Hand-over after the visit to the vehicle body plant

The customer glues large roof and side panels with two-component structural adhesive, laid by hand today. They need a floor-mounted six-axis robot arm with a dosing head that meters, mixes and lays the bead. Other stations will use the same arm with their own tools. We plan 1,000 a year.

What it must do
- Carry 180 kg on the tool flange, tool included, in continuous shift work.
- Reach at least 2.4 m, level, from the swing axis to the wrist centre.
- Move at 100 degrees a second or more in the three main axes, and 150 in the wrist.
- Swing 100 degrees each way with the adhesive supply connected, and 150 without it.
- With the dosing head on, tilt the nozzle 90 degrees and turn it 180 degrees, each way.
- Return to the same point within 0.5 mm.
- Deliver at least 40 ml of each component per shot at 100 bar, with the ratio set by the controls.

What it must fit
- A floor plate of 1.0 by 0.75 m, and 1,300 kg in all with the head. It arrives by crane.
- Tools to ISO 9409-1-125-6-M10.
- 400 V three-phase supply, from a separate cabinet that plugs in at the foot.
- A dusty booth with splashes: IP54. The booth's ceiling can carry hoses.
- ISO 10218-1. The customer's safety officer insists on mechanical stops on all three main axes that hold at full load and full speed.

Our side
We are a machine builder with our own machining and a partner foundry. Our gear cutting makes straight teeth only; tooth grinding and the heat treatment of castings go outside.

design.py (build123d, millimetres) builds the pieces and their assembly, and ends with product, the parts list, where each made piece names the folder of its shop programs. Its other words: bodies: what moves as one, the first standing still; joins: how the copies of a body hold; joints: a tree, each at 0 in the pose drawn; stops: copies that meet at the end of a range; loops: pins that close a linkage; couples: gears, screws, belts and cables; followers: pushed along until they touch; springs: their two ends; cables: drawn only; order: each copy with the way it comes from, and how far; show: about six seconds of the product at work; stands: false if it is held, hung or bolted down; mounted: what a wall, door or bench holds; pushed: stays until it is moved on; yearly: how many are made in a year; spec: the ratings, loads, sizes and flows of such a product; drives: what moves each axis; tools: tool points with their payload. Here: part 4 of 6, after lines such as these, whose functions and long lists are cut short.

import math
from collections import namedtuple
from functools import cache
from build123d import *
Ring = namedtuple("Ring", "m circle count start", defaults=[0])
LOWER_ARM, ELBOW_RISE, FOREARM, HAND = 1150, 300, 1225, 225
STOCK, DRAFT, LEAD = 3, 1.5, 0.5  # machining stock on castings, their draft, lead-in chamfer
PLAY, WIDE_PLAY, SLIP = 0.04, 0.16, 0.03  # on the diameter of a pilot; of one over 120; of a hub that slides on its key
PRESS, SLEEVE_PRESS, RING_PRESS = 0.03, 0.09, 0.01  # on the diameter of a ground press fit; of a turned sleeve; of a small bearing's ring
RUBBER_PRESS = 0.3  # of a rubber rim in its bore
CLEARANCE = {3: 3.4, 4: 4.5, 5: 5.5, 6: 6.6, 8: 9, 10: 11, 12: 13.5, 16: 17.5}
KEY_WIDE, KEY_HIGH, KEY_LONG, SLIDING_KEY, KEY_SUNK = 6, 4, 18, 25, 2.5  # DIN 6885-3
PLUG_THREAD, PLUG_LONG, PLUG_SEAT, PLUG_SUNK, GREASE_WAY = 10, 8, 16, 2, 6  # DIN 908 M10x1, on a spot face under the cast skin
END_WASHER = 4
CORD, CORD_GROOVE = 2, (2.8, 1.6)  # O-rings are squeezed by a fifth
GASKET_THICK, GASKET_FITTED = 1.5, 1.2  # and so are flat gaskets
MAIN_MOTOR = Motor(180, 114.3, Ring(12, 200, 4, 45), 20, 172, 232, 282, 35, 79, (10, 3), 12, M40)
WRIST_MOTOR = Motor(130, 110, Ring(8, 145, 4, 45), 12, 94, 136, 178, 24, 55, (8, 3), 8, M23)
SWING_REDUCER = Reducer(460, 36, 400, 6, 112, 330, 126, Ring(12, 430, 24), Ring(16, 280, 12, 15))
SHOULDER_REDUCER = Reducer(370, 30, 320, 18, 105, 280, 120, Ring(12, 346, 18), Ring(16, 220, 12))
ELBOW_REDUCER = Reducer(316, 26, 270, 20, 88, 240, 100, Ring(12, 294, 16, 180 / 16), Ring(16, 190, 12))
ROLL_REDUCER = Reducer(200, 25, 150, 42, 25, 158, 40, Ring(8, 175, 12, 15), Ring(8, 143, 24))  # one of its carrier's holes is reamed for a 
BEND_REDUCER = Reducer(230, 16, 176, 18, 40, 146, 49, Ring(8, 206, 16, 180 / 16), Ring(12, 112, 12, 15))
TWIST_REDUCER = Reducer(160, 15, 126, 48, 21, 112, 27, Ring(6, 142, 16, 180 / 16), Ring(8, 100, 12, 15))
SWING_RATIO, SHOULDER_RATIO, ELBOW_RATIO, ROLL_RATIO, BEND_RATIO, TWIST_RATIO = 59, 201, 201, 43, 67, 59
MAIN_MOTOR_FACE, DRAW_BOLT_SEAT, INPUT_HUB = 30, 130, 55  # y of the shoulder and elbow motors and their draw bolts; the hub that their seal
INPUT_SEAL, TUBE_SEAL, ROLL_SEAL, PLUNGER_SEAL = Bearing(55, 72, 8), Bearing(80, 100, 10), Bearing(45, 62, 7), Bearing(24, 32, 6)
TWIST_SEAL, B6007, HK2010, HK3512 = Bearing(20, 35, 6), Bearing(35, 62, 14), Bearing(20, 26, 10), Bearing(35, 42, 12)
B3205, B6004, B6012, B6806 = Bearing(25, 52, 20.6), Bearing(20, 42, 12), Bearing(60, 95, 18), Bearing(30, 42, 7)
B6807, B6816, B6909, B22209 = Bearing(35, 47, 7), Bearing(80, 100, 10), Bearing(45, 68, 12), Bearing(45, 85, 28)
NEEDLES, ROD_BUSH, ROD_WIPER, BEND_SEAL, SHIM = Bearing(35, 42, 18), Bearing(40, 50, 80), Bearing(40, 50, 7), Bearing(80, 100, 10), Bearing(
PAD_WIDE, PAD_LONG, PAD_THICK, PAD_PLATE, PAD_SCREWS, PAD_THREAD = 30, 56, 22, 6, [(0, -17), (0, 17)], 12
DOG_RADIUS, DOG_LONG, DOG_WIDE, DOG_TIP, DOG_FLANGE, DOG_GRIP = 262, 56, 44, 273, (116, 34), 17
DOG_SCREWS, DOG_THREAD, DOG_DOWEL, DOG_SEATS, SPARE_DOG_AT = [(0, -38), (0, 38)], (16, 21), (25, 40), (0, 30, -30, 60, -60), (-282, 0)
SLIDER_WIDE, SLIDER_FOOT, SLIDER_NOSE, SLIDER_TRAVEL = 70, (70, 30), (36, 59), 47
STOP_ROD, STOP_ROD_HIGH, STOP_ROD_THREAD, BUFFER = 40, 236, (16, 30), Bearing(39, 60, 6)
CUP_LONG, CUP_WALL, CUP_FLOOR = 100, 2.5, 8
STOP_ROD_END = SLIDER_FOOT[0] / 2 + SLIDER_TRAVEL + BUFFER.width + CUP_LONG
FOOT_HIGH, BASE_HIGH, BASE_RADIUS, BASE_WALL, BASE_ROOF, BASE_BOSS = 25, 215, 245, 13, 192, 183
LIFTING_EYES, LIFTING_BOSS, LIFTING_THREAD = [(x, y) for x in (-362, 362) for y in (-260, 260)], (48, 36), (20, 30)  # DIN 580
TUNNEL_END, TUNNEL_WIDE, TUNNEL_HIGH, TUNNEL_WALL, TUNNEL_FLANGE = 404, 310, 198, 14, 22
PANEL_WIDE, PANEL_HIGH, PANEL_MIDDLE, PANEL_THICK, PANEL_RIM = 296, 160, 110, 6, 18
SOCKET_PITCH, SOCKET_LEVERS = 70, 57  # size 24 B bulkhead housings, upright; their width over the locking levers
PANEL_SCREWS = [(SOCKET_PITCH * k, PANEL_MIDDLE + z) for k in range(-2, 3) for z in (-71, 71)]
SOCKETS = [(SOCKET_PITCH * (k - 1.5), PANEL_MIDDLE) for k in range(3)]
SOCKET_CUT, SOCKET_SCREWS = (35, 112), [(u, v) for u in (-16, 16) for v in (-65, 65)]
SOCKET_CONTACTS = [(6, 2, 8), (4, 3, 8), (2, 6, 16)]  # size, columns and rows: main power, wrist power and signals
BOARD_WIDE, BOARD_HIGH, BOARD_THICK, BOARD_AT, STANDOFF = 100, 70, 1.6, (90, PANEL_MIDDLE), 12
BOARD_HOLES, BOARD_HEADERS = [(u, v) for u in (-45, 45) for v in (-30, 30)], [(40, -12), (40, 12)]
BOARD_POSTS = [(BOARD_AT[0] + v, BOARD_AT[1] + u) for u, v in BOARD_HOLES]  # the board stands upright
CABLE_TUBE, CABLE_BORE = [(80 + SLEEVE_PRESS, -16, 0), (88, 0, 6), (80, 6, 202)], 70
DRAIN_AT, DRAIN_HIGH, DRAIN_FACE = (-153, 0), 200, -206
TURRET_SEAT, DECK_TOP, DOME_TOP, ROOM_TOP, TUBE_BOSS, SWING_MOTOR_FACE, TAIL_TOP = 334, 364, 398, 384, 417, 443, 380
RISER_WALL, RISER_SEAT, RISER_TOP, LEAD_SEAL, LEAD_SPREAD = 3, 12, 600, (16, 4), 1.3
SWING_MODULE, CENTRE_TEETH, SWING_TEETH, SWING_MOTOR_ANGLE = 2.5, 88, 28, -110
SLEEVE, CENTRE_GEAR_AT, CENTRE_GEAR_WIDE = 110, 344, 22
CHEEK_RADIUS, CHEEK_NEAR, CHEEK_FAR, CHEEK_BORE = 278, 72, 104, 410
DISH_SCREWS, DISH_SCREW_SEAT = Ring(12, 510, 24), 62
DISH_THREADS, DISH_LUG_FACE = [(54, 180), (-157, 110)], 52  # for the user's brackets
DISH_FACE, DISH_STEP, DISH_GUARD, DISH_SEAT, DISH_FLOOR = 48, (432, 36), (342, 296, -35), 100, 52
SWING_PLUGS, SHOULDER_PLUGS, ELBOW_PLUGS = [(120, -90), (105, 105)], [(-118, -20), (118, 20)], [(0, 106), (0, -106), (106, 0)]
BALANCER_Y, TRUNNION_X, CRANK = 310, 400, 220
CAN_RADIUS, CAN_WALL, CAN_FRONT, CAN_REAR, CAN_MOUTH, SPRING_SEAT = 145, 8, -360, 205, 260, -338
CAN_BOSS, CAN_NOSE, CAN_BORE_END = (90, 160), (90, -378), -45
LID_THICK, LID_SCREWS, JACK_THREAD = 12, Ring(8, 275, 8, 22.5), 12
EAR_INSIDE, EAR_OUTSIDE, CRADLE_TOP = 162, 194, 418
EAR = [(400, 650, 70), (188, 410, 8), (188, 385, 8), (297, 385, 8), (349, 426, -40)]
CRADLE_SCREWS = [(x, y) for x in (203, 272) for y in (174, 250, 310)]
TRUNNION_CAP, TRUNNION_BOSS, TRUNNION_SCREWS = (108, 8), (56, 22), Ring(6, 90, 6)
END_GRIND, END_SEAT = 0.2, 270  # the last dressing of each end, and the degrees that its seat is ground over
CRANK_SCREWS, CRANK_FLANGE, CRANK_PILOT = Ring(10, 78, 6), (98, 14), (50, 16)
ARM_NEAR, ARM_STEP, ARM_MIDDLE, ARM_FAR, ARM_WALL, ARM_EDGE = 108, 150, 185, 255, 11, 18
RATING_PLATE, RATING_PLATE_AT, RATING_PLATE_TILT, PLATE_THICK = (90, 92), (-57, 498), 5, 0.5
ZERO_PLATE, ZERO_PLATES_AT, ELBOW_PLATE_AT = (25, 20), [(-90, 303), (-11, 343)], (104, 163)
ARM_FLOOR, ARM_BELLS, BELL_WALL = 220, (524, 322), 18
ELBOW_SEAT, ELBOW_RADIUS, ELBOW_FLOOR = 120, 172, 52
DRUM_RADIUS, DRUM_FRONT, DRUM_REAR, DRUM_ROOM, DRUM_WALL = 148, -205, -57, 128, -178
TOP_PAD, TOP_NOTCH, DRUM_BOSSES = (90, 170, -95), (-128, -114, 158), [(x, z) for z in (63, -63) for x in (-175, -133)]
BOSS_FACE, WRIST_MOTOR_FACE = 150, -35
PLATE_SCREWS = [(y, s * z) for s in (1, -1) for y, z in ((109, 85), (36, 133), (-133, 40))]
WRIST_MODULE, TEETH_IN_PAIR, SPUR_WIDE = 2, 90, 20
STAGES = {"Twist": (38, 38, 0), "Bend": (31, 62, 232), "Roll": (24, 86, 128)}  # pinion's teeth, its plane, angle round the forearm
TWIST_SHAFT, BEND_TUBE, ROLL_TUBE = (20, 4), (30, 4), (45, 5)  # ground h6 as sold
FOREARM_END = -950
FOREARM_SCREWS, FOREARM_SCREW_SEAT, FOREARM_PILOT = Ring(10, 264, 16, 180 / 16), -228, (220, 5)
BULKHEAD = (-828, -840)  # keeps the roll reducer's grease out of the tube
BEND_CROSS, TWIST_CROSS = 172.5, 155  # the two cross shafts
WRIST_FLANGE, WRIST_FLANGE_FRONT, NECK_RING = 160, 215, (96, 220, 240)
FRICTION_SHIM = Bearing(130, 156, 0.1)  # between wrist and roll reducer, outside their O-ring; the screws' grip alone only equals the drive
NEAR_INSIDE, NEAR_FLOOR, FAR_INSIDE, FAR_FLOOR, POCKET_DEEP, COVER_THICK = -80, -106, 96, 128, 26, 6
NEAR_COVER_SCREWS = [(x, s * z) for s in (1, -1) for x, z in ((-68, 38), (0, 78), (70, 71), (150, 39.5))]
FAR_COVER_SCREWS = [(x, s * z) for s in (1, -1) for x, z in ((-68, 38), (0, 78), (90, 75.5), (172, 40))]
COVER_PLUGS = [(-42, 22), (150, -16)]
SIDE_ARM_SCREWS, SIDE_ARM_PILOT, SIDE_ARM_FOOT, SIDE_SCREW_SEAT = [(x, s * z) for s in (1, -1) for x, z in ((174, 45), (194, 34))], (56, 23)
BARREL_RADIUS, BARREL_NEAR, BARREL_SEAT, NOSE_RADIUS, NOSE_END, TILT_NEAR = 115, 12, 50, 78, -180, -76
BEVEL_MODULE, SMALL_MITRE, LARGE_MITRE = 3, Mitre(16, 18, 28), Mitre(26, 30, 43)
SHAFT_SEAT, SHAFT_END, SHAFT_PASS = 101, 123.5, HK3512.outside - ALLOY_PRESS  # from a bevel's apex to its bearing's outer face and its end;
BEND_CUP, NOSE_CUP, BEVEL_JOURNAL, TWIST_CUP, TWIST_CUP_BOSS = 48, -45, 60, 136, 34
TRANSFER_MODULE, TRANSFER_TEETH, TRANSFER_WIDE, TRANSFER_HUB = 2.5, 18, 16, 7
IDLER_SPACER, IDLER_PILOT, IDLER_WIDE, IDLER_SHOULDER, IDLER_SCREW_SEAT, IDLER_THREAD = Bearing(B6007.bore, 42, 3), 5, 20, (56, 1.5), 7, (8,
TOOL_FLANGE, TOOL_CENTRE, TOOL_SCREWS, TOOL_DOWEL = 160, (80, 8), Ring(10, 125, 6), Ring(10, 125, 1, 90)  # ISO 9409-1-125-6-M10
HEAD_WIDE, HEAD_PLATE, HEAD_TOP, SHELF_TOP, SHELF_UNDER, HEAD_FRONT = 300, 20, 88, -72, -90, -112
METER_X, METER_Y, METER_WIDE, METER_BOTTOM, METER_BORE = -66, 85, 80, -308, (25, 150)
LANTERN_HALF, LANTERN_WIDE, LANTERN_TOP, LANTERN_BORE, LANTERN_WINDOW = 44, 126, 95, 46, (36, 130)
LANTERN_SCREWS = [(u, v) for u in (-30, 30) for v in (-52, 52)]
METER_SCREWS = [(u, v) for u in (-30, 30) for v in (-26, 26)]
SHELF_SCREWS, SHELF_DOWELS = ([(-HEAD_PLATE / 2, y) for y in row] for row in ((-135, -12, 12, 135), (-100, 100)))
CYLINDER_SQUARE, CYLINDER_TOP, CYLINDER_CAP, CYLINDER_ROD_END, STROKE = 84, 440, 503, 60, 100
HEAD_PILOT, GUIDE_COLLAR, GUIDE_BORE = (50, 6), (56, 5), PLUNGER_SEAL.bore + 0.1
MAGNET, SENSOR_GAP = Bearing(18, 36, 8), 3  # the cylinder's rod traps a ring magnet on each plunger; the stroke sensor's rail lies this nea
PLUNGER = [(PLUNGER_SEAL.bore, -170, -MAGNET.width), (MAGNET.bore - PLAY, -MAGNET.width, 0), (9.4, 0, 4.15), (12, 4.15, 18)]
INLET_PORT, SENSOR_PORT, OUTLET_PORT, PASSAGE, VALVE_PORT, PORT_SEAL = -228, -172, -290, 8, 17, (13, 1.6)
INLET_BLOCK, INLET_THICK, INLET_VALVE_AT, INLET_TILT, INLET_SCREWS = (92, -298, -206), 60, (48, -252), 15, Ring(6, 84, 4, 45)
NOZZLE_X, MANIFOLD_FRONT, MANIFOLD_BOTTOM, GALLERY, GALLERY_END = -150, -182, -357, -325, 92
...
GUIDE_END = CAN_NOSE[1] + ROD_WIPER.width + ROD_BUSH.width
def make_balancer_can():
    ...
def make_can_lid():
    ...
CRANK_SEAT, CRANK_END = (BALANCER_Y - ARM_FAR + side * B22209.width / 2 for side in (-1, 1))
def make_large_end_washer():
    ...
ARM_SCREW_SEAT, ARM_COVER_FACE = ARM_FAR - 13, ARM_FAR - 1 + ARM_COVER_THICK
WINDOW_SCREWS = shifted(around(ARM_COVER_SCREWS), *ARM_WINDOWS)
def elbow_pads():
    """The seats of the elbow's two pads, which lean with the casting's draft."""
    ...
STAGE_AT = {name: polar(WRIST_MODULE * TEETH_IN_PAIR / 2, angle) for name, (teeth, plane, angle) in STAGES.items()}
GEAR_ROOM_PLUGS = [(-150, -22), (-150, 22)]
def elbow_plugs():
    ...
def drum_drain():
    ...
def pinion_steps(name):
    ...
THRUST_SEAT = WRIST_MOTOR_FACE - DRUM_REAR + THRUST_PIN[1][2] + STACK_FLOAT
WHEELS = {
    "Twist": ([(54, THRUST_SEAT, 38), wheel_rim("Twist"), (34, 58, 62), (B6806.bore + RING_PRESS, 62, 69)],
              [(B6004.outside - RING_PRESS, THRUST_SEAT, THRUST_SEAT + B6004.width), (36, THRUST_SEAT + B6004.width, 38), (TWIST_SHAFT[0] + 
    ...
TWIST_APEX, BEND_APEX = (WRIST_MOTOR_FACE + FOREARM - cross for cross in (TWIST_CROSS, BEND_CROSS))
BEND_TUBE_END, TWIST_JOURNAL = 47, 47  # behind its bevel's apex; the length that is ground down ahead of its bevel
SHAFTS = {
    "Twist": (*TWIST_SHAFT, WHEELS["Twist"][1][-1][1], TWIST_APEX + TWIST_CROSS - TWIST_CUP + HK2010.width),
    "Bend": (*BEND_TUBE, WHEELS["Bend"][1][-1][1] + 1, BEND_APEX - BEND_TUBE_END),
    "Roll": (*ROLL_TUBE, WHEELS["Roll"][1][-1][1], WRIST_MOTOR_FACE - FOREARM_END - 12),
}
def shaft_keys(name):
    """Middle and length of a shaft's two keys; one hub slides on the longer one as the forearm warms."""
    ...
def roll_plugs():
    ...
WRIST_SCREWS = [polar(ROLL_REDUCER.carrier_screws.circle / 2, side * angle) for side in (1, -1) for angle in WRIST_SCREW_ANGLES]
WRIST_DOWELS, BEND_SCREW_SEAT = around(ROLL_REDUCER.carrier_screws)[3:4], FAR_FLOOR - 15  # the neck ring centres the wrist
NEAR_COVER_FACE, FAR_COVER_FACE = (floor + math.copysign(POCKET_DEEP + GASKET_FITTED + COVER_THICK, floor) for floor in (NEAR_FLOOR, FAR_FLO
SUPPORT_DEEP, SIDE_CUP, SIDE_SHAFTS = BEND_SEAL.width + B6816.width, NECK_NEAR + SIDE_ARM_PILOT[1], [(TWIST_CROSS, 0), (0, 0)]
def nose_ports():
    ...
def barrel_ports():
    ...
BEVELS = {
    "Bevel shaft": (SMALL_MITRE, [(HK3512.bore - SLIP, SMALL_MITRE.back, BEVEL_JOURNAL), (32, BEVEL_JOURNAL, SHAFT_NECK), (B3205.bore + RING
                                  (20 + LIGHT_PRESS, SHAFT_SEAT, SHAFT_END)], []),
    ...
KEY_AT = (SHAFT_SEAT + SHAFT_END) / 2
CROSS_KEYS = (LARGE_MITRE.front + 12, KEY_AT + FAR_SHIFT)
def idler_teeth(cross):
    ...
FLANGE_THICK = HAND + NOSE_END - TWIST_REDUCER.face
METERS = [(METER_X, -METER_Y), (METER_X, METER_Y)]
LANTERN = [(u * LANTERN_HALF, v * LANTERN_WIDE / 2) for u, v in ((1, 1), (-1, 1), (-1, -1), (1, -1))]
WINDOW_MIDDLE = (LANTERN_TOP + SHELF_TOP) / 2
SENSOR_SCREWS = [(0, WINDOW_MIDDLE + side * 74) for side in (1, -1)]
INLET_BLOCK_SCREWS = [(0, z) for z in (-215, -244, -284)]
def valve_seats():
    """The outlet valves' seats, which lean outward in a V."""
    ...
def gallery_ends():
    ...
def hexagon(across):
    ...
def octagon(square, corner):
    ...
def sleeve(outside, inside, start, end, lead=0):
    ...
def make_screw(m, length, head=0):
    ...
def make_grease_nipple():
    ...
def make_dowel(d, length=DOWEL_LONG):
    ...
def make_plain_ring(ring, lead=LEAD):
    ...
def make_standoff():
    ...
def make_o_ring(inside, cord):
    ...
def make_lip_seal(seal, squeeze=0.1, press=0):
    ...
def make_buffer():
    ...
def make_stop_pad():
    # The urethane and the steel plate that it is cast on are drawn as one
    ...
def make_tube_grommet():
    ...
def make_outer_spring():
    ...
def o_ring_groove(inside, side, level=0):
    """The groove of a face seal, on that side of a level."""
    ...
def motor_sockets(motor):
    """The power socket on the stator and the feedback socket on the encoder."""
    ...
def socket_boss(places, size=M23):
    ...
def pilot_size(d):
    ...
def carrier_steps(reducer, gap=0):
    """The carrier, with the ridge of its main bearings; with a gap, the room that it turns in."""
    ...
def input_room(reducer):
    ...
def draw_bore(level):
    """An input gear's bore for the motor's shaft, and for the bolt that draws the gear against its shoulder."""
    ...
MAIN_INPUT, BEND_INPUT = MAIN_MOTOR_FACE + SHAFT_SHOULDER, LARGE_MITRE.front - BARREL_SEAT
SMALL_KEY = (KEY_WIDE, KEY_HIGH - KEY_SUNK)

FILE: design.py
INPUTS = {
    SWING_REDUCER: ([(SLEEVE + 2 * PRESS, -32, -10), (120, -10, 20), (128, 20, 40), (120, 40, 90)], [(92, -32, 90)], None),
    SHOULDER_REDUCER: ([(INPUT_HUB, MAIN_INPUT - DISH_SEAT, 20), (64, 20, 40), (40, 40, 90)], draw_bore(DISH_SEAT), MAIN_MOTOR.key),
    ELBOW_REDUCER: ([(INPUT_HUB, MAIN_INPUT - ELBOW_SEAT, 20), (64, 20, 40), (40, 40, 75)], draw_bore(ELBOW_SEAT), MAIN_MOTOR.key),
    ROLL_REDUCER: ([(58, -46, -10), (66, -10, 10), (58, 10, 18)], [(ROLL_TUBE[0] + SLIP, -46, -11), (36, -11, 18)], SMALL_KEY),
    BEND_REDUCER: ([(36, BEND_INPUT, -10), (44, -10, 0), (36, 0, BEVEL_JOURNAL - BARREL_SEAT)], [(20, BEND_INPUT, BEVEL_JOURNAL - BARREL_SEAT)], SMALL_KEY),
    TWIST_REDUCER: ([(32, SHAFT_SEAT + NOSE_END, -20), (40, -20, -5), (24, -5, 15)], [(20, SHAFT_SEAT + NOSE_END, SHAFT_END + NOSE_END + 1)], SMALL_KEY),
}
# An anvil reaches the swing reducer's input sleeve through its carrier, and backs it while the centre gear is pressed on
HOLLOWS = {SWING_REDUCER: 118, ROLL_REDUCER: 56, BEND_REDUCER: 40}
CARRIER_RINGS = {SWING_REDUCER: 135, SHOULDER_REDUCER: 185, ELBOW_REDUCER: 155, ROLL_REDUCER: 110, BEND_REDUCER: 134}  # the twist carrier is closed


def carrier_thread(reducer):
    return 14 if reducer == ROLL_REDUCER else 2 * reducer.carrier_screws.m + 2


def make_reducer_carrier(reducer):
    with BuildPart() as carrier:
        add(turned(carrier_steps(reducer), lead=0))
        add(turned([(pilot_size(reducer.carrier), reducer.case_end + 1, reducer.face)]))
        input_room(reducer)
        bore(on("+Z", reducer.face, around(reducer.carrier_screws)), reducer.carrier_screws.m, carrier_thread(reducer))
        if reducer in CARRIER_RINGS:
            bore(on("+Z", reducer.face), HOLLOWS.get(reducer, 24), reducer.face)
            o_ring_groove(CARRIER_RINGS[reducer], -1, reducer.face)
        if reducer == SWING_REDUCER:
            bore(on("+Z", reducer.face, [DRAIN_AT]), PASSAGE, 30)  # its grease outlet
        if reducer == ROLL_REDUCER:
            bore(on("+Z", reducer.face), NECK_RING[0], NECK_RING[2] - WRIST_FACE - FRICTION_SHIM.width, LEAD)
    return carrier.part


def make_reducer_input(reducer):
    outside, inside, key = INPUTS[reducer]
    with BuildPart() as pinion:
        add(turned(outside))
        cut(turned(inside, lead=0))
        if key:
            keyway(round(inside[0][0]), *inside[0][1:], *key)
        else:
            wide, proud = MAIN_MOTOR.key
            add(slab("X", [(0, -26, wide / 2), (0, -16, wide / 2)], 50, SLEEVE / 2 + proud))
    return pinion.part


def make_panel_socket(contact, columns, rows):
    # The contact modules are drawn as one insert
    with BuildPart() as socket:
        add(slab("Z", oblong(-21.5, 21.5, -70, 70, 4), 0, 4))
        add(slab("Z", oblong(-21, 21, -60, 60, 5), 4, 29))
        add(slab("Z", oblong(-17, 17, -55, 55, 3), 0, -16))
        # A locking lever straddles each end, on two pivots.
        half = SOCKET_LEVERS / 2
        lever = slab("X", [(44, 16, 7), (72, 52, 4), (42, 42, 6)], -half, half) - block(3 - half, half - 3, 0, 69.5, 0, 60)
        put(lever + slab("X", [(44, 16, 4)], -half, half), [Rot(0, 0, turn) for turn in (0, 180)])
        cut(slab("Z", oblong(-17, 17, -55, 55, 3), 29, 16))
        with GridLocations(30 / columns, 104 / rows, columns, rows) as grid:
            contacts = [place * Pos(0, 0, 16) for place in grid.local_locations]
        bore(contacts, contact, 8)
        bore(on("+Z", 4, SOCKET_SCREWS), CLEARANCE[4], 4)
    return socket.part


def make_eye_bolt():
    with BuildPart() as bolt:
        m, length = LIFTING_THREAD
        add(turned([(m, -length, 0), (2 * m, 0, 12)]))
        with Locations(on("+Y", 0, [(0, 36.5)])):
            Torus(28, 8)
    return bolt.part


def make_blank_plate(wide, high):
    with BuildPart() as plate:
        add(slab("Z", oblong(-wide / 2, wide / 2, -high / 2, high / 2, 2), 0, PLATE_THICK))
    return plate.part


def make_rim_plate():
    with BuildPart() as plate:
        wide, high = ZERO_PLATE
        put(sleeve(2 * (ELBOW_RADIUS + PLATE_THICK), 2 * ELBOW_RADIUS + PLAY, -high / 2, high / 2), on("+Y", 0))
        Box(wide, 2 * high, 2 * ELBOW_RADIUS, align=UP, mode=Mode.INTERSECT)
    return plate.part


def make_tie_bar():
    """A steel strip on two screws; a cable tie passes under its raised middle."""
    with BuildPart() as bar:
        (y, low), (y, high) = TIE_BAR_SCREWS
        add(slab("X", oblong(y - 6, y + 6, low - 8, high + 8, 2), -LANTERN_HALF, -LANTERN_HALF - TIE_BAR_THICK))
        add(block(-LANTERN_HALF - 2 * TIE_BAR_THICK, -LANTERN_HALF, y - 6, y + 6, low + 10, high - 10))
        cut(block(-LANTERN_HALF - TIE_BAR_THICK, -LANTERN_HALF, y - 6, y + 6, low + 14, high - 14))
        bore(on("+X", -LANTERN_HALF, TIE_BAR_SCREWS), CLEARANCE[4], TIE_BAR_THICK)
    return bar.part


def make_lead_seal():
    # Its slits, by which the leads are laid in, close when it is pressed home
    with BuildPart() as seal:
        sunk, rim = LEAD_SEAL
        add(turned([(RISER_BORE + 2 * RUBBER_PRESS, -sunk, 0), (TUBE_SEAL.outside, 0, rim)]))
        for d, radius, angle in LEADS.values():
            bore(on("+Z", rim, [polar(LEAD_SPREAD * radius, angle)]), d, sunk + rim)
    return seal.part


def make_user_socket():
    with BuildPart() as socket:
        add(turned([(24, -9, 0), (34, 0, 6), (28, 6, 12), (38, 12, 28)], lead=1))
    return socket.part


def cylinder_sockets():
    """The servo cylinder's power and feedback sockets; their plugs hang down and toward the conduit."""
    return [seat * Rot(0, 0, 125) for seat in on("-X", -CYLINDER_SQUARE / 2 - 1, [(0, CYLINDER_TOP - 42), (0, CYLINDER_CAP - 27)])]


def make_cylinder_body():
    with BuildPart() as body:
        add(slab("Z", LANTERN, LANTERN_TOP, LANTERN_TOP + 14))
        add(slab("Z", oblong(-CYLINDER_SQUARE / 2, CYLINDER_SQUARE / 2, -CYLINDER_SQUARE / 2, CYLINDER_SQUARE / 2, 26), LANTERN_TOP, CYLINDER_TOP))
        put(sleeve(8, 0, LANTERN_TOP, CYLINDER_TOP), on("+Z", 0, around(Ring(8, 108, 4, 45))))  # tie rods
        put(block(-1.5, 1.5, CYLINDER_SQUARE / 2 - 2, CYLINDER_SQUARE, LANTERN_TOP + 14, CYLINDER_TOP), [Rot(0, 0, turn) * Pos(x, 0, 0) for turn in (0, 180) for x in (-10, 0, 10)], Mode.SUBTRACT)
        socket_boss(cylinder_sockets()[:1])
        add(turned([(HEAD_PILOT[0] - PLAY, LANTERN_TOP + 1 - HEAD_PILOT[1], LANTERN_TOP + 1)]))
        bore(on("-Z", LANTERN_TOP), 22.1, 200, above=HEAD_PILOT[1])
        bore(on("-Z", LANTERN_TOP, LANTERN_SCREWS), CLEARANCE[8], 14)
    return body.part


def make_cylinder_cap():
    with BuildPart() as cap:
        add(slab("Z", oblong(-44, 44, -44, 44, 6), CYLINDER_TOP, CYLINDER_TOP + 20))
        add(slab("Z", octagon(CYLINDER_SQUARE, 20), CYLINDER_TOP, CYLINDER_CAP))
        put(slab("Z", hexagon(10), 0, 8), on("+Z", CYLINDER_TOP + 20, around(Ring(8, 108, 4, 45))))
        socket_boss(cylinder_sockets()[1:])
    return cap.part


def make_cylinder_rod():
    with BuildPart() as rod:
        add(turned([(22, CYLINDER_ROD_END, LANTERN_TOP + 199)]))
        bore(on("-Z", CYLINDER_ROD_END), 12, 22)
    return rod.part


def make_plunger():
    with BuildPart() as plunger:
        add(turned(PLUNGER))
    return plunger.part


def make_stroke_sensor():
    with BuildPart() as sensor:
        add(slab("X", oblong(-16, 16, WINDOW_MIDDLE - 81, WINDOW_MIDDLE + 81, 4), -44, -52, edge=3))
        rail = LANTERN_WINDOW[1] / 2 - 1
        add(slab("X", oblong(-8, 8, WINDOW_MIDDLE - rail, WINDOW_MIDDLE + rail, 3), -LANTERN_HALF, -MAGNET.outside / 2 - SENSOR_GAP))
        bore(on("-X", -52, SENSOR_SCREWS), CLEARANCE[4], 8)
    return sensor.part


def make_pressure_sensor():
    with BuildPart() as sensor:
        add(turned([(PLUG_THREAD, -PLUG_LONG, 0), (22, 0, 22), (28, 22, 40), (16, 40, 66)]))
        add(slab("Z", hexagon(36), 0, 16))
    return sensor.part


VALVE_FLANGE, HOSE_ELBOW = 24, (105, 30)


def make_outlet_valve():
    with BuildPart() as valve:
        half = VALVE_SQUARE / 2
        add(slab("Z", oblong(-half, half, -half, half, 4), 0, VALVE_FLANGE))
        add(slab("Z", octagon(VALVE_SQUARE, 20), 0, VALVE_LONG))
        cut(slab("Y", oblong(-11, 11, 62, 108, 4), -half, half))  # window on the needle
        add(turned([(16, VALVE_LONG, VALVE_LONG + 6), (32, VALVE_LONG + 6, VALVE_LONG + 18)], lead=1))
        add(sleeve(8, 0, 60, 110))
        put(make_screw(4, 6), on("+Z", VALVE_LONG, around(Ring(4, 44, 4, 45))))  # the cap's screws
        bore(on("+Z", VALVE_FLANGE, around(VALVE_SCREWS)), CLEARANCE[5], VALVE_FLANGE)
        ports = [(0, 0, 3), (VALVE_PORT, -VALVE_PORT, 3), (VALVE_PORT, VALVE_PORT, 3)]
        bore(on("-Z", 0, ports), 5, 6)
        cut(slab("Z", ports, 5, 11))
    return valve.part


def make_inlet_valve():
    """A pneumatic inlet valve; the hose comes to the filter block on its +y side."""
    with BuildPart() as valve:
        add(slab("Z", octagon(82, 10), 0, 78))
        add(slab("Z", [(0, 0, 30)], 78, 88, edge=4))
        add(slab("Z", hexagon(10), 88, 93))
        add(slab("Y", oblong(-28, 28, 10, 66, 4), 40, 62))
        add(slab("Y", oblong(-22, 22, 14, 62, 4), 62, HOSE_ELBOW[0] + 18))
        bore(on("+Z", 78, around(INLET_SCREWS)), CLEARANCE[6], 78)
        bore(on("+X", 22, [(HOSE_ELBOW[0], 38)]), 24, 44)
        port = INLET_PORT - INLET_VALVE_AT[1]
        cut(slab("Z", [(*polar(port, 90 + side * INLET_TILT), PASSAGE / 2) for side in (-1, 1)], 0, 44))
        cut(slab("Y", [(0, 38, PASSAGE / 2)], port, HOSE_ELBOW[0]))
    return valve.part


def make_hose_elbow():
    with BuildPart() as elbow:
        add(turned([(24, -12, 0), (22, 0, HOSE_ELBOW[1] + 8)]))
        add(slab("Z", hexagon(30), 0, 10))
        add(slab("X", [(0, HOSE_ELBOW[1], 13)], 40, -13, edge=6))
        add(slab("X", shifted(hexagon(32), (0, HOSE_ELBOW[1])), 40, 62))
        cut(sleeve(14, 0, -12, HOSE_ELBOW[1] + 7))
        cut(slab("X", [(0, HOSE_ELBOW[1], 6)], 0, 62))
    return elbow.part


def make_port_plug():
    with BuildPart() as plug:
        add(turned([(24, -12, 1)]))
        add(slab("Z", hexagon(30), 0, 8))
    return plug.part


def make_static_mixer():
    with BuildPart() as mixer:
        tip, neck, top = MIXER_TIP - MANIFOLD_BOTTOM, SHROUD[0][1] - 12, SHROUD[-1][2]
        add(revolved([(1.2, tip), (2.2, tip), (MIXER / 2, neck), (MIXER / 2, top), (11, top), (11, 22), (8, 22), (5.5, top), (5.5, neck)]))
    return mixer.part


def make_valve_island():
    with BuildPart() as island:
        add(block(-48, -44, 22, 62, 20, 168))
        add(block(-118, -48, 22, 62, 108, 168))
        for k in range(4):
            add(block(-126 - 7 * k, -120 - 7 * k, 24, 60, 106, 160))
        add(block(-144, -118, 28, 56, 112, 154))
        bore(on("-X", -48, ISLAND_SCREWS), CLEARANCE[4], 4)
    return island.part


BRACKET = [(-65, 62, 14), (-133, 66, 14), (-175, 66, 14), (-261, 62, 14), (-261, -120, 14), (*BRACKET_CLAMP_AT, 16), (-10, -75, -35)]
BRACKET_FACE = BRACKET_BACK + BRACKET_THICK
BOX_FRONT, BOX_BOTTOM, BOX_SCREW_SEAT = BOX_AT[0] - BOX_SIZE[0] / 2, BOX_AT[1] - BOX_SIZE[2] / 2, BRACKET_FACE + BOX_FEET + 2


def make_box_bracket():
    with BuildPart() as bracket:
        add(slab("Z", BRACKET, 0, BRACKET_THICK))
        bore(on("+Z", BRACKET_THICK, DRUM_BOSSES), CLEARANCE[8], BRACKET_THICK)
        bore(on("+Z", BRACKET_THICK, BOX_SCREWS), 6, BRACKET_THICK)
        bore(on("+Z", BRACKET_THICK, [BRACKET_CLAMP_AT, BRACKET_EARTH]), CLAMP_STUD, BRACKET_THICK)
    return bracket.part


def make_junction_box():
    with BuildPart() as box:
        (long, deep, high), back = BOX_SIZE, BRACKET_FACE + BOX_FEET
        outline = shifted(oblong(-long / 2, long / 2, -high / 2, high / 2, 8), BOX_AT)
        add(slab("Y", outline, back, back + deep - 14))
        add(slab("Y", grown(outline, 2), back + deep - 14, back + deep, edge=4))
        put(sleeve(18, 0, 0, BOX_FEET), on("+Y", BRACKET_FACE, BOX_SCREWS))
        for way, level, hoses in (("-Z", BOX_BOTTOM, BOX_INLETS), ("-X", BOX_FRONT, BOX_OUTLETS)):
            for hose in hoses:
                put(sleeve(hose[2] + 6, 0, -2, GLAND, 1), on(way, level, [hose]))
        counterbore(on("+Y", BOX_SCREW_SEAT, BOX_SCREWS), 6, BOX_SCREW_SEAT - BRACKET_FACE, deep)
    return box.part


# ======== Places

def seat(frame, way, level, at=(0, 0)):
    return frame * on(way, level, [at])[0]


def diamond_seat(frame, way, level, locator, at):
    """A diamond pin's place, with its relief toward the round dowel or the pilot."""
    return frame * Location(Plane(point(way[1], level, at), x_dir=point(way[1], 0, locator) - point(way[1], 0, at), z_dir=WAYS[way]))


WORLD = Location()
PANEL = seat(WORLD, "+X", TUNNEL_END + GASKET_FITTED)
BOARD = PANEL * Pos(*BOARD_AT, PANEL_THICK - STANDOFF) * Rot(0, 180, -90)
BASE_CLAMP = seat(WORLD, "+Z", TUNNEL_FLOOR, BASE_CLAMP_AT) * Rot(0, 0, 90)
EARTH_LUGS = [seat(WORLD, "+Z", TUNNEL_FLOOR, BASE_EARTH) * Rot(0, 0, -110), seat(ARM, "+Y", ARM_FAR - 1, ARM_EARTH) * Rot(0, 0, 90),
              seat(WORLD, "-Y", CHEEK_NEAR - STOCK, TURRET_EARTH) * Rot(0, 0, 90), seat(FORE, "+X", WRIST_MOTOR_FACE, PLATE_EARTH) * Rot(0, 0, -90),
              seat(FORE, "+Y", BRACKET_FACE, BRACKET_EARTH) * Rot(0, 0, -60)]
# A bundle passes each clamp along the clamp's y, from the base toward the hand.
HARNESS_CLAMPS = [seat(WORLD, "+Z", DECK_TOP, DECK_CLAMP_AT) * Rot(0, 0, 100), seat(WORLD, "+Y", ARM_FAR - 1, BUTTRESS_CLAMPS[0]) * Rot(0, 0, 210),
                  *[seat(ARM, "+Y", ARM_FAR - 1, at) * Rot(0, 0, 184) for at in ARM_CLAMPS],
                  seat(FORE, "+Y", BRACKET_FACE, BRACKET_CLAMP_AT) * Rot(0, 0, 193), ELBOW * ELBOW_CLAMP * Rot(0, 0, 200)]
HOSE_CLAMPS = [seat(ARM, "+Y", ARM_FAR - 1, ARM_HOSE_CLAMP), seat(WORLD, "+Y", ARM_FAR - 1, BUTTRESS_CLAMPS[1])]
STOP_LINE = Pos(DOG_RADIUS, 0, STOP_ROD_HIGH)
DOGS = [dog_seats()[0], seat(WORLD, "+Z", FOOT_HIGH, SPARE_DOG_AT)]
RISER_MOUTH = Pos(0, 0, RISER_TOP) * Rot(0, 0, -3)
PADS = shoulder_pads() + within(ARM, elbow_pads())
CRADLE = Pos(0, BALANCER_Y, 0)
TRUNNIONS = [seat(CRADLE, "+Y", EAR_OUTSIDE, EAR[0]) * Rot(0, 0, 180), seat(CRADLE, "-Y", -EAR_OUTSIDE, EAR[0])]
CRANK_FACE = seat(ARM, "+Y", ARM_FAR, (CRANK, 0))
LID = seat(CAN, "+X", CAN_REAR)
FLANGE = seat(HEAD, "-X", 0)
METER_PLACES = [HEAD * Pos(at) for at in METERS]
CONDUIT_BRACKET = seat(METER_PLACES[0], "-Y", -LANTERN_WIDE / 2)
CONDUIT_HOLD = seat(CONDUIT_BRACKET, "+Z", BRACKET_THICK, CONDUIT_CLAMP_AT) * Rot(0, 0, 45)
INLET_PLACES = [HEAD * Pos(0, y, 0) for x, y in METERS]
INLET_VALVES = [place * Pos(INLET_VALVE_AT[0], 0, INLET_VALVE_AT[1]) * Rot(0, INLET_TILT, turn) * on("-Y", -INLET_THICK / 2)[0] for place, turn in zip(INLET_PLACES, (0, 180))]
INLET_PORTS = [on("+X", 22, [(HOSE_ELBOW[0], 38)])[0], on("-X", -22, [(HOSE_ELBOW[0], 38)])[0]]
HOSE_ELBOWS = [valve * port * Rot(0, 0, lean) for valve, port, lean in zip(INLET_VALVES, INLET_PORTS, (8, -32))]  # turned out, so that the hoses clear the wrist

# Each reducer: its sizes, its place, its ratio, its mass in kg, and the bodies of its case, its carrier and its input gear.
REDUCERS = {
    "Swing": (SWING_REDUCER, seat(WORLD, "-Z", TURRET_SEAT), SWING_RATIO, 88, "turret", "base", "swing input"),
    "Shoulder": (SHOULDER_REDUCER, seat(SHOULDER, "+Y", DISH_SEAT), SHOULDER_RATIO, 78, "turret", "lower arm", "shoulder rotor"),
    "Elbow": (ELBOW_REDUCER, seat(ELBOW, "+Y", ELBOW_SEAT), ELBOW_RATIO, 48, "upper arm", "lower arm", "elbow rotor"),
    "Roll": (ROLL_REDUCER, seat(FORE, "-X", FOREARM_END), ROLL_RATIO, 11, "upper arm", "wrist", "roll shaft"),
    "Bend": (BEND_REDUCER, seat(WRIST, "+Y", BARREL_SEAT), BEND_RATIO, 12, "hand", "wrist", "bend input"),
    "Twist": (TWIST_REDUCER, seat(WRIST, "-X", NOSE_END), TWIST_RATIO, 7, "hand", "flange", "twist input"),
}
CASES = {name: row[1] for name, row in REDUCERS.items()}
CARRIERS = {**CASES, "Shoulder": seat(ARM, "+Y", DISH_SEAT), "Elbow": seat(ARM, "+Y", ELBOW_SEAT, (0, LOWER_ARM))}

# The gear trains, each gear turned to mesh with the one before it.
MOTORS = {
    "Swing": Pos(SWING_MOTOR_AT) * Rot(0, 0, SWING_MOTOR_ANGLE + 90) * on("-Z", SWING_MOTOR_FACE)[0],
    "Shoulder": seat(SHOULDER, "+Y", MAIN_MOTOR_FACE),
    "Elbow": seat(ELBOW, "+Y", MAIN_MOTOR_FACE),
    **{name: seat(FORE, "-X", WRIST_MOTOR_FACE, STAGE_AT[name]) * Rot(0, 0, turn) for name, turn in (("Roll", 180), ("Bend", 180), ("Twist", 0))},
}
MOTOR_SIZE = {name: WRIST_MOTOR if name in STAGES else MAIN_MOTOR for name in MOTORS}
CENTRE = meshed(MOTORS["Swing"], SWING_TEETH, CASES["Swing"], CENTRE_TEETH)
LINE = {name: meshed(MOTORS[name], teeth, seat(FORE, "-X", WRIST_MOTOR_FACE), TEETH_IN_PAIR - teeth) for name, (teeth, plane, angle) in STAGES.items()}
DRIVE_BEVEL = {name: LINE[name] * Pos(0, 0, apex) * Rot(180, 0, 0) for name, apex in (("Bend", BEND_APEX), ("Twist", TWIST_APEX))}


def side_train(name, mitre, way, cross):
    """Cross shaft, idler and the shaft on the bend axis, all at the wrist's middle plane."""
    first = meshed(DRIVE_BEVEL[name], mitre.teeth, seat(WRIST, way, 0, (cross, 0)), mitre.teeth)
    idler = meshed(first, TRANSFER_TEETH, seat(WRIST, way, 0, (cross / 2, 0)), idler_teeth(cross))
    return first, idler, meshed(idler, idler_teeth(cross), seat(WRIST, way, 0), TRANSFER_TEETH)


BEND_FIRST, BEND_IDLER, BEND_LAST = side_train("Bend", LARGE_MITRE, "+Y", BEND_CROSS)
TWIST_FIRST, TWIST_IDLER, TWIST_LAST = side_train("Twist", SMALL_MITRE, "-Y", TWIST_CROSS)
NOSE_SHAFT = meshed(TWIST_LAST, SMALL_MITRE.teeth, seat(WRIST, "-X", 0), SMALL_MITRE.teeth)
SHAFT_SEATS = [place * Pos(0, 0, SHAFT_SEAT + shift) for place, shift in ((BEND_FIRST, FAR_SHIFT), (BEND_LAST, FAR_SHIFT), (TWIST_FIRST, 0), (TWIST_LAST, 0), (NOSE_SHAFT, 0))]
IDLERS = [BEND_IDLER * Pos(0, 0, FAR_FLOOR), TWIST_IDLER * Pos(0, 0, -NEAR_FLOOR)]
BEVEL_CUPS = within(WRIST, on("+Y", BEND_CUP, [(BEND_CROSS, 0)]) + on("-Y", SIDE_CUP, SIDE_SHAFTS) + on("-X", NOSE_CUP))

# Each seal's lip faces the grease that it keeps in.
ROLL_SEALS = [seat(FORE, "+X", DRUM_FRONT - FOREARM_PILOT[1]), seat(FORE, "-X", BULKHEAD[1] + ROLL_SEAL.width), seat(LINE["Roll"], "-Z", SHAFTS["Roll"][2]), seat(WRIST, "-X", NECK_RING[2])]
TWIST_SEALS = [seat(LINE["Bend"], "-Z", WHEELS["Bend"][1][-1][1]), seat(DRIVE_BEVEL["Bend"], "-Z", BEND_TUBE_END)]
INPUT_PLACES = {**CASES, "Swing": CENTRE, "Roll": LINE["Roll"] * Pos(0, 0, WRIST_MOTOR_FACE - FOREARM_END),
                "Bend": BEND_LAST * Pos(0, 0, BARREL_SEAT), "Twist": NOSE_SHAFT * Pos(0, 0, -NOSE_END)}

# Each key: its place, its shaft, the hub over it, and their body. The hubs on the long keys slide; all others are pressed.
LINE_KEYS = [(long, (LINE[name] * Pos(SHAFTS[name][0] / 2, 0, middle), shaft, hub, f"{name.lower()} shaft"))
             for name, shaft, front in (("Roll", "Roll tube-1", "Roll reducer input-1"), ("Bend", "Bend tube-1", "Bend drive bevel-1"), ("Twist", "Twist shaft-1", "Twist drive bevel-1"))
             for (middle, long), hub in zip(shaft_keys(name), (f"{name} wheel-1", front))]
SLIDING_KEYS = [key for long, key in LINE_KEYS if long == SLIDING_KEY]
KEYS = [
    *[key for long, key in LINE_KEYS if long == KEY_LONG],
    (BEND_FIRST * Pos(10, 0, CROSS_KEYS[0]), "Cross shaft-1", "Bend bevel-1", "bend cross"),
    (BEND_FIRST * Pos(10, 0, CROSS_KEYS[1]), "Cross shaft-1", "Transfer gear-1", "bend cross"),
    (BEND_LAST * Pos(10, 0, CROSS_KEYS[0]), "Cross shaft-2", "Bend reducer input-1", "bend input"),
    (BEND_LAST * Pos(10, 0, CROSS_KEYS[1]), "Cross shaft-2", "Transfer gear-2", "bend input"),
    (TWIST_FIRST * Pos(10, 0, KEY_AT), "Bevel shaft-1", "Transfer gear-3", "twist cross"),
    (TWIST_LAST * Pos(10, 0, KEY_AT), "Bevel shaft-2", "Transfer gear-4", "twist relay"),
    (NOSE_SHAFT * Pos(10, 0, KEY_AT), "Bevel shaft-3", "Twist reducer input-1", "twist input"),
]

# Each bearing: its sizes, its name in the catalogue, and for each copy its place, then piece and body at its inner and at its outer ring.
BEARINGS = {
    "3205": (B3205, "double-row angular-contact ball bearing 3205 with C3 play", [
        (place * Pos(0, 0, -B3205.width), *row) for place, row in zip(SHAFT_SEATS, (
            ("Cross shaft-1", "bend cross", "Wrist body-1", "wrist"), ("Cross shaft-2", "bend input", "Wrist body-1", "wrist"), ("Bevel shaft-1", "twist cross", "Side arm-1", "wrist"),
            ("Bevel shaft-2", "twist relay", "Side arm-1", "wrist"), ("Bevel shaft-3", "twist input", "Tilt housing-1", "hand")))]),
    "6004": (B6004, "ball bearing 6004", [(LINE["Twist"] * Pos(0, 0, THRUST_SEAT), "Thrust pin-1", "upper arm", "Twist wheel-1", "twist shaft")]),
    "6007": (B6007, "ball bearing 6007 with C4 play", [
        (IDLERS[0] * Pos(0, 0, IDLER_SPACER.width), "Idler pin-1", "wrist", "Bend idler-1", "bend idler"),
        (IDLERS[1] * Pos(0, 0, IDLER_SPACER.width), "Idler pin-2", "wrist", "Twist idler-1", "twist idler")]),
    "6012": (B6012, "ball bearing 6012 with C4 play", [(seat(FORE, "-X", DRUM_WALL), "Roll wheel-1", "roll shaft", "Elbow housing-1", "upper arm")]),
    "6806": (B6806, "ball bearing 6806", [(LINE["Twist"] * Pos(0, 0, STAGES["Bend"][1]), "Twist wheel-1", "twist shaft", "Bend wheel-1", "bend shaft")]),
    "6807": (B6807, "ball bearing 6807", [(DRIVE_BEVEL["Bend"] * Pos(0, 0, BEVELS["Bend drive bevel"][2][0][2] - B6807.width), "Twist drive bevel-1", "twist shaft", "Bend drive bevel-1", "bend shaft")]),
    "6816": (B6816, "ball bearing 6816", [(seat(WRIST, "+Y", TILT_NEAR + BEND_SEAL.width), "Side arm-1", "wrist", "Tilt housing-1", "hand")]),
    "6909": (B6909, "ball bearing 6909", [
        (LINE["Bend"] * Pos(0, 0, STAGES["Roll"][1]), "Bend wheel-1", "bend shaft", "Roll wheel-1", "roll shaft"),
        (seat(WRIST, "+X", NECK_RING[1]), "Bend drive bevel-1", "bend shaft", "Neck ring-1", "wrist")]),
    "22209": (B22209, "sealed spherical roller bearing BS2-2209-2RS, 45 x 85 x 28", [(CRANK_FACE * Pos(0, 0, CRANK_SEAT), "Crank pin-1", "lower arm", "Rod eye-1", "rod")]),
}

PLUGS = {
    "base": swing_drain(),
    "turret": swing_plugs() + within(SHOULDER, on("-Y", MAIN_MOTOR_FACE, SHOULDER_PLUGS)),
    "upper arm": within(ELBOW, elbow_plugs() + on("+Z", ELBOW_RISE + TOP_PAD[1], GEAR_ROOM_PLUGS) + drum_drain()) + within(FORE, roll_plugs()),
    "wrist": within(WRIST, on("+Y", FAR_COVER_FACE, COVER_PLUGS) + on("-Y", NEAR_COVER_FACE, COVER_PLUGS)),
    "hand": within(WRIST, nose_ports() + barrel_ports()),
    "flange": [seat(place, "-Z", METER_BOTTOM) for place in METER_PLACES]
    + [seat(place, way, side * INLET_THICK / 2, (INLET_VALVE_AT[0], INLET_PORT)) for place, way, side in zip(INLET_PLACES, ("+Y", "-Y"), (1, -1))]
    + within(HEAD, gallery_ends()),
}
ARM_PLUGS = [place for body, places in PLUGS.items() if body != "flange" for place in places]
MOTOR_PLUGS = {name: [place * socket * Rot(0, 0, turn) for socket in motor_sockets(MOTOR_SIZE[name])]
               for (name, place), turn in zip(MOTORS.items(), (180, 0, 0, -165, -165, -15))}
CYLINDER_PLUGS = [place * socket for place in METER_PLACES for socket in cylinder_sockets()]


def case_screws(name, length):
    reducer = REDUCERS[name][0]
    return reducer.case_screws.m, length, REDUCERS[name][4], within(CASES[name], on("+Z", reducer.thick, around(reducer.case_screws)))


def carrier_screws(name, length, grip):
    reducer = REDUCERS[name][0]
    return reducer.carrier_screws.m, length, REDUCERS[name][5], within(CARRIERS[name], on("+Z", reducer.face + grip, around(reducer.carrier_screws)))


def motor_screws(names, length, body):
    motor = MOTOR_SIZE[names[0]]
    return motor.screws.m, length, body, [MOTORS[name] * place for name in names for place in on("-Z", -motor.flange, around(motor.screws))]


# Each set of ISO 4762 screws: thread, length, body and places.
SCREWS = {
    "Swing case screw": case_screws("Swing", 55),
    "Swing carrier screw": carrier_screws("Swing", 50, CARRIER_SEAT - BASE_BOSS),
    "Shoulder case screw": case_screws("Shoulder", 55),
    "Shoulder carrier screw": carrier_screws("Shoulder", 50, ARM_SCREW_SEAT - ARM_FLOOR),
    "Elbow case screw": case_screws("Elbow", 50),
    "Elbow carrier screw": carrier_screws("Elbow", 50, ARM_SCREW_SEAT - ARM_FLOOR),
    "Roll case screw": case_screws("Roll", 40),
    "Roll carrier screw": (8, 35, "wrist", within(WRIST, on("-X", WRIST_FLANGE_FRONT, WRIST_SCREWS))),
    "Bend case screw": case_screws("Bend", 30),
    "Bend carrier screw": carrier_screws("Bend", 40, BEND_SCREW_SEAT - BARREL_SEAT - BEND_REDUCER.face),
    "Twist case screw": case_screws("Twist", 25),
    "Twist carrier screw": carrier_screws("Twist", 20, FLANGE_THICK - 9),
    "Swing motor screw": motor_screws(["Swing"], 40, "turret"),
    "Shoulder motor screw": motor_screws(["Shoulder"], 40, "turret"),
    "Elbow motor screw": motor_screws(["Elbow"], 40, "upper arm"),
    "Wrist motor screw": motor_screws(["Roll", "Bend", "Twist"], 25, "upper arm"),
    "Swing pinion screw": (12, 25, "swing rotor", [seat(MOTORS["Swing"], "+Z", SWING_PINION_BORE[0][2] + END_WASHER)]),
    **{f"{name} pinion screw": (8, length, f"{name.lower()} rotor", [seat(MOTORS[name], "+Z", pinion_steps(name)[-1][2] + END_WASHER)]) for name, length in (("Roll", 70), ("Bend", 45), ("Twist", 20))},
    "Shoulder draw screw": (12, 40, "shoulder rotor", [seat(SHOULDER, "+Y", DRAW_BOLT_SEAT)]),
    "Elbow draw screw": (12, 40, "elbow rotor", [seat(ELBOW, "+Y", DRAW_BOLT_SEAT)]),
    "Panel screw": (6, 16, "base", within(PANEL, on("+Z", PANEL_THICK, PANEL_SCREWS))),
    "Socket screw": (4, 10, "base", within(PANEL, on("+Z", PANEL_THICK + 4, shifted(SOCKET_SCREWS, *SOCKETS)))),
    "Board screw": (3, 8, "base", within(BOARD, on("+Z", BOARD_THICK, BOARD_HOLES))),
    "Base earth screw": (8, 12, "base", [seat(EARTH_LUGS[0], "+Z", LUG_THICK)]),
    "Arm earth screw": (8, 12, "lower arm", [seat(EARTH_LUGS[1], "+Z", LUG_THICK)]),
    "Turret earth screw": (8, 12, "turret", [seat(EARTH_LUGS[2], "+Z", LUG_THICK)]),
    "Elbow earth screw": (8, 12, "upper arm", [seat(EARTH_LUGS[3], "+Z", LUG_THICK)]),
    "Bracket earth screw": (8, 10, "upper arm", [seat(EARTH_LUGS[4], "+Z", LUG_THICK)]),
    "Stop rod screw": (STOP_ROD_THREAD[0], 70, "base", stop_screws()),
    "Dog screw": (DOG_THREAD[0], 35, "turret", within(DOGS[0], on("+Z", DOG_GRIP, DOG_SCREWS))),
    "Spare dog screw": (DOG_THREAD[0], 35, "base", within(DOGS[1], on("+Z", DOG_GRIP, DOG_SCREWS))),
    "Shoulder pad screw": (6, 16, "turret", pad_screws(PADS[:2], PAD_PLATE)),
    "Elbow pad screw": (6, 16, "lower arm", pad_screws(PADS[2:], PAD_PLATE)),
    "Blanking screw": (8, 12, "turret", [seat(SHOULDER, "-Y", DISH_STEP[1], DISH_THREADS[0])]),
    "Dish screw": (12, 30, "turret", within(SHOULDER, on("-Y", DISH_SCREW_SEAT, around(DISH_SCREWS)))),
    "Cradle screw": (16, 70, "turret", on("-Z", TURRET_SEAT, CRADLE_SCREWS)),
    "Trunnion screw": (6, 16, "turret", on_each(TRUNNIONS, on("+Z", 4, around(TRUNNION_SCREWS)))),
    "Lid screw": (8, 25, "can", within(LID, on("+Z", LID_THICK, around(LID_SCREWS)))),
    "Crank screw": (10, 30, "lower arm", within(CRANK_FACE, on("+Z", CRANK_FLANGE[1], around(CRANK_SCREWS)))),
    "Crank end screw": (12, 25, "lower arm", [seat(CRANK_FACE, "+Z", CRANK_END + END_WASHER)]),
    "Arm cover screw": (6, 12, "lower arm", within(ARM, on("+Y", ARM_COVER_FACE, WINDOW_SCREWS))),
    "Plate screw": (8, 30, "upper arm", within(FORE, on("+X", WRIST_MOTOR_FACE - 9, PLATE_SCREWS))),
    "Forearm screw": (10, 45, "upper arm", within(FORE, on("-X", FOREARM_SCREW_SEAT, around(FOREARM_SCREWS)))),
    "Bracket screw": (8, 20, "upper arm", within(FORE, on("+Y", BRACKET_FACE, DRUM_BOSSES))),
    "Box screw": (6, 20, "upper arm", within(FORE, on("+Y", BOX_SCREW_SEAT, BOX_SCREWS))),
    "Side arm screw": (8, 25, "wrist", within(WRIST, on("-Y", SIDE_SCREW_SEAT, SIDE_ARM_SCREWS))),
    "Idler screw": (IDLER_THREAD[0], 25, "wrist", on_each(IDLERS, on("+Z", IDLER_SCREW_SEAT))),
    "Near cover screw": (5, 16, "wrist", within(WRIST, on("-Y", NEAR_COVER_FACE, NEAR_COVER_SCREWS))),
    "Far cover screw": (5, 16, "wrist", within(WRIST, on("+Y", FAR_COVER_FACE, FAR_COVER_SCREWS))),
    "Tool screw": (10, 25, "flange", within(HEAD, on("-X", -9, around(TOOL_SCREWS)))),
    "Shelf screw": (8, 35, "flange", within(HEAD, on("-Z", SHELF_UNDER, SHELF_SCREWS))),
    "Lantern screw": (8, 35, "flange", on_each(METER_PLACES, on("-Z", SHELF_UNDER, LANTERN_SCREWS))),
    "Meter screw": (8, 25, "flange", on_each(METER_PLACES, on("+Z", SHELF_TOP - 9, METER_SCREWS))),
    "Cylinder screw": (8, 30, "flange", on_each(METER_PLACES, on("+Z", LANTERN_TOP + 14, LANTERN_SCREWS))),
    "Sensor screw": (4, 16, "flange", on_each(METER_PLACES, on("-X", -52, SENSOR_SCREWS))),
    "Island screw": (4, 12, "flange", within(METER_PLACES[1], on("-X", -48, ISLAND_SCREWS))),
    "Tie bar screw": (4, 10, "flange", on_each(METER_PLACES, on("-X", -LANTERN_HALF - TIE_BAR_THICK, TIE_BAR_SCREWS))),
    "Conduit screw": (6, 16, "flange", within(CONDUIT_BRACKET, on("+Z", BRACKET_THICK, CONDUIT_SCREWS))),
    "Inlet block screw": (6, 50, "flange", on_each(INLET_PLACES, on("+X", INLET_BLOCK[0] - 74, INLET_BLOCK_SCREWS))),
    "Inlet valve screw": (6, 90, "flange", on_each(INLET_VALVES, on("+Z", 78, around(INLET_SCREWS)))),
    "Manifold screw": (6, 50, "flange", within(HEAD, on("-X", MANIFOLD_FRONT + 32, MANIFOLD_SCREWS))),
    "Outlet valve screw": (5, 35, "flange", on_each(within(HEAD, valve_seats()), on("+Z", VALVE_FLANGE, around(VALVE_SCREWS)))),
}


def placed(shape, places):
    return [place * shape for place in places]


def screws(name, make=make_screw):
    m, length, body, places = SCREWS[name]
    return placed(make(m, length), places)


def rings(size, make):
    return placed(make(BEARINGS[size][0]), [row[0] for row in BEARINGS[size][2]])


def reducer_ring(name):
    return CASES[name] * Pos(0, 0, CORD_GROOVE[1] / 2) * make_o_ring(REDUCERS[name][0].body + 2, CORD)


def carrier_ring(name):
    reducer = REDUCERS[name][0]
    return CARRIERS[name] * Pos(0, 0, reducer.face - CORD_GROOVE[1] / 2) * make_o_ring(CARRIER_RINGS[reducer], CORD)


def spring_place(name):
    return seat(CAN, "+X", SPRING_SEATS[name] - END_GRIND)


def motor_rings(motor, places):
    return placed(make_o_ring(round(motor.pilot) + 4, CORD), [place * Pos(0, 0, -CORD_GROOVE[1] / 2) for place in places])


MAIN_MOTORS, WRIST_MOTORS = list(MOTORS.values())[:3], list(MOTORS.values())[3:]

if __name__ == "__main__":
    assembly = Compound(children=[
        WORLD * make_base(),  # Base-1
        seat(WORLD, "+X", TUNNEL_END) * make_panel_gasket(),  # Panel gasket-1
        PANEL * make_connector_panel(),  # Connector panel-1
        seat(PANEL, "+Z", PANEL_THICK, SOCKETS[0]) * make_panel_socket(*SOCKET_CONTACTS[0]),  # Panel socket-1
        seat(PANEL, "+Z", PANEL_THICK, SOCKETS[1]) * make_panel_socket(*SOCKET_CONTACTS[1]),  # Wrist panel socket-1
        seat(PANEL, "+Z", PANEL_THICK, SOCKETS[2]) * make_panel_socket(*SOCKET_CONTACTS[2]),  # Signal panel socket-1
        *placed(make_eye_bolt(), [Pos(x, y, LIFTING_BOSS[1]) * Rot(0, 0, math.degrees(math.atan2(y, x))) for x, y in LIFTING_EYES]),  # Eye bolt
        *placed(make_standoff(), within(PANEL, on("-Z", PANEL_THICK, BOARD_POSTS))),  # Standoff
        BOARD * make_battery_board(),  # Battery board-1
        Pos(0, 0, CARRIER_SEAT) * make_cable_tube(),  # Cable tube-1
        *placed(make_tube_grommet(), on("-Z", CARRIER_SEAT + CABLE_TUBE[0][1]) + on("+Z", CARRIER_SEAT + CABLE_TUBE[-1][2])),  # Tube grommet
        Pos(*DRAIN_AT, CARRIER_SEAT - PORT_SEAL[1] / 2) * make_o_ring(PORT_SEAL[0] - 2 * CORD, CORD),  # Drain O-ring-1
        seat(STOP_LINE, "+Y", 0) * make_stop_rod(),  # Stop rod-1
        STOP_LINE * make_stop_slider(),  # Stop slider-1
        *placed(make_buffer(), [seat(STOP_LINE, way, side * (SLIDER_FOOT[0] / 2 + SLIDER_TRAVEL)) for way, side in (("-Y", -1), ("+Y", 1))]),  # Buffer
        *placed(make_crush_cup(), [seat(STOP_LINE, way, side * (STOP_ROD_END - CUP_LONG)) for way, side in (("-Y", -1), ("+Y", 1))]),  # Crush cup
        *placed(make_stop_dog(), DOGS),  # Stop dog
        *placed(make_dowel(*DOG_DOWEL), on_each(DOGS, on("+Z", -DOG_DOWEL[1] / 2))),  # Dog dowel
        seat(WORLD, "-Z", TUBE_BOSS - RISER_SEAT) * make_lip_seal(TUBE_SEAL),  # Tube seal-1
        WORLD * make_riser_tube(),  # Riser tube-1
        RISER_MOUTH * make_lead_seal(),  # Lead seal-1
        WORLD * make_turret(),  # Turret-1
        CENTRE * Pos(0, 0, TURRET_SEAT - CENTRE_GEAR_AT - CENTRE_GEAR_WIDE) * make_centre_gear(),  # Centre gear-1
        MOTORS["Swing"] * make_swing_pinion(),  # Swing pinion-1
        seat(MOTORS["Swing"], "+Z", SWING_PINION_BORE[0][2]) * make_large_end_washer(),  # Large end washer-1
        *placed(make_stop_pad(), PADS),  # Stop pad
        SHOULDER * make_shoulder_dish(),  # Shoulder dish-1
        *placed(make_lip_seal(INPUT_SEAL), [place * Pos(0, 0, 10) for place in MAIN_MOTORS[1:]]),  # Input seal
        CRADLE * make_cradle(),  # Cradle-1
        *placed(make_trunnion_pin(), TRUNNIONS),  # Trunnion pin
        *placed(make_grease_nipple(), on_each(TRUNNIONS, NIPPLE_SEAT)),  # Grease nipple
        CAN * make_balancer_can(),  # Balancer can-1
        *placed(make_plain_ring(NEEDLES), within(CAN, on("-Y", CAN_BOSS[1]) + on("+Y", -CAN_BOSS[1]))),  # Needle bearing
        seat(CAN, "-X", GUIDE_END) * make_plain_ring(ROD_BUSH),  # Bush-1
        seat(CAN, "-X", CAN_NOSE[1] + ROD_WIPER.width) * make_lip_seal(ROD_WIPER, 0.5),  # Rod wiper-1
        LID * make_can_lid(),  # Can lid-1
        spring_place("Outer spring") * make_outer_spring(),  # Outer spring-1
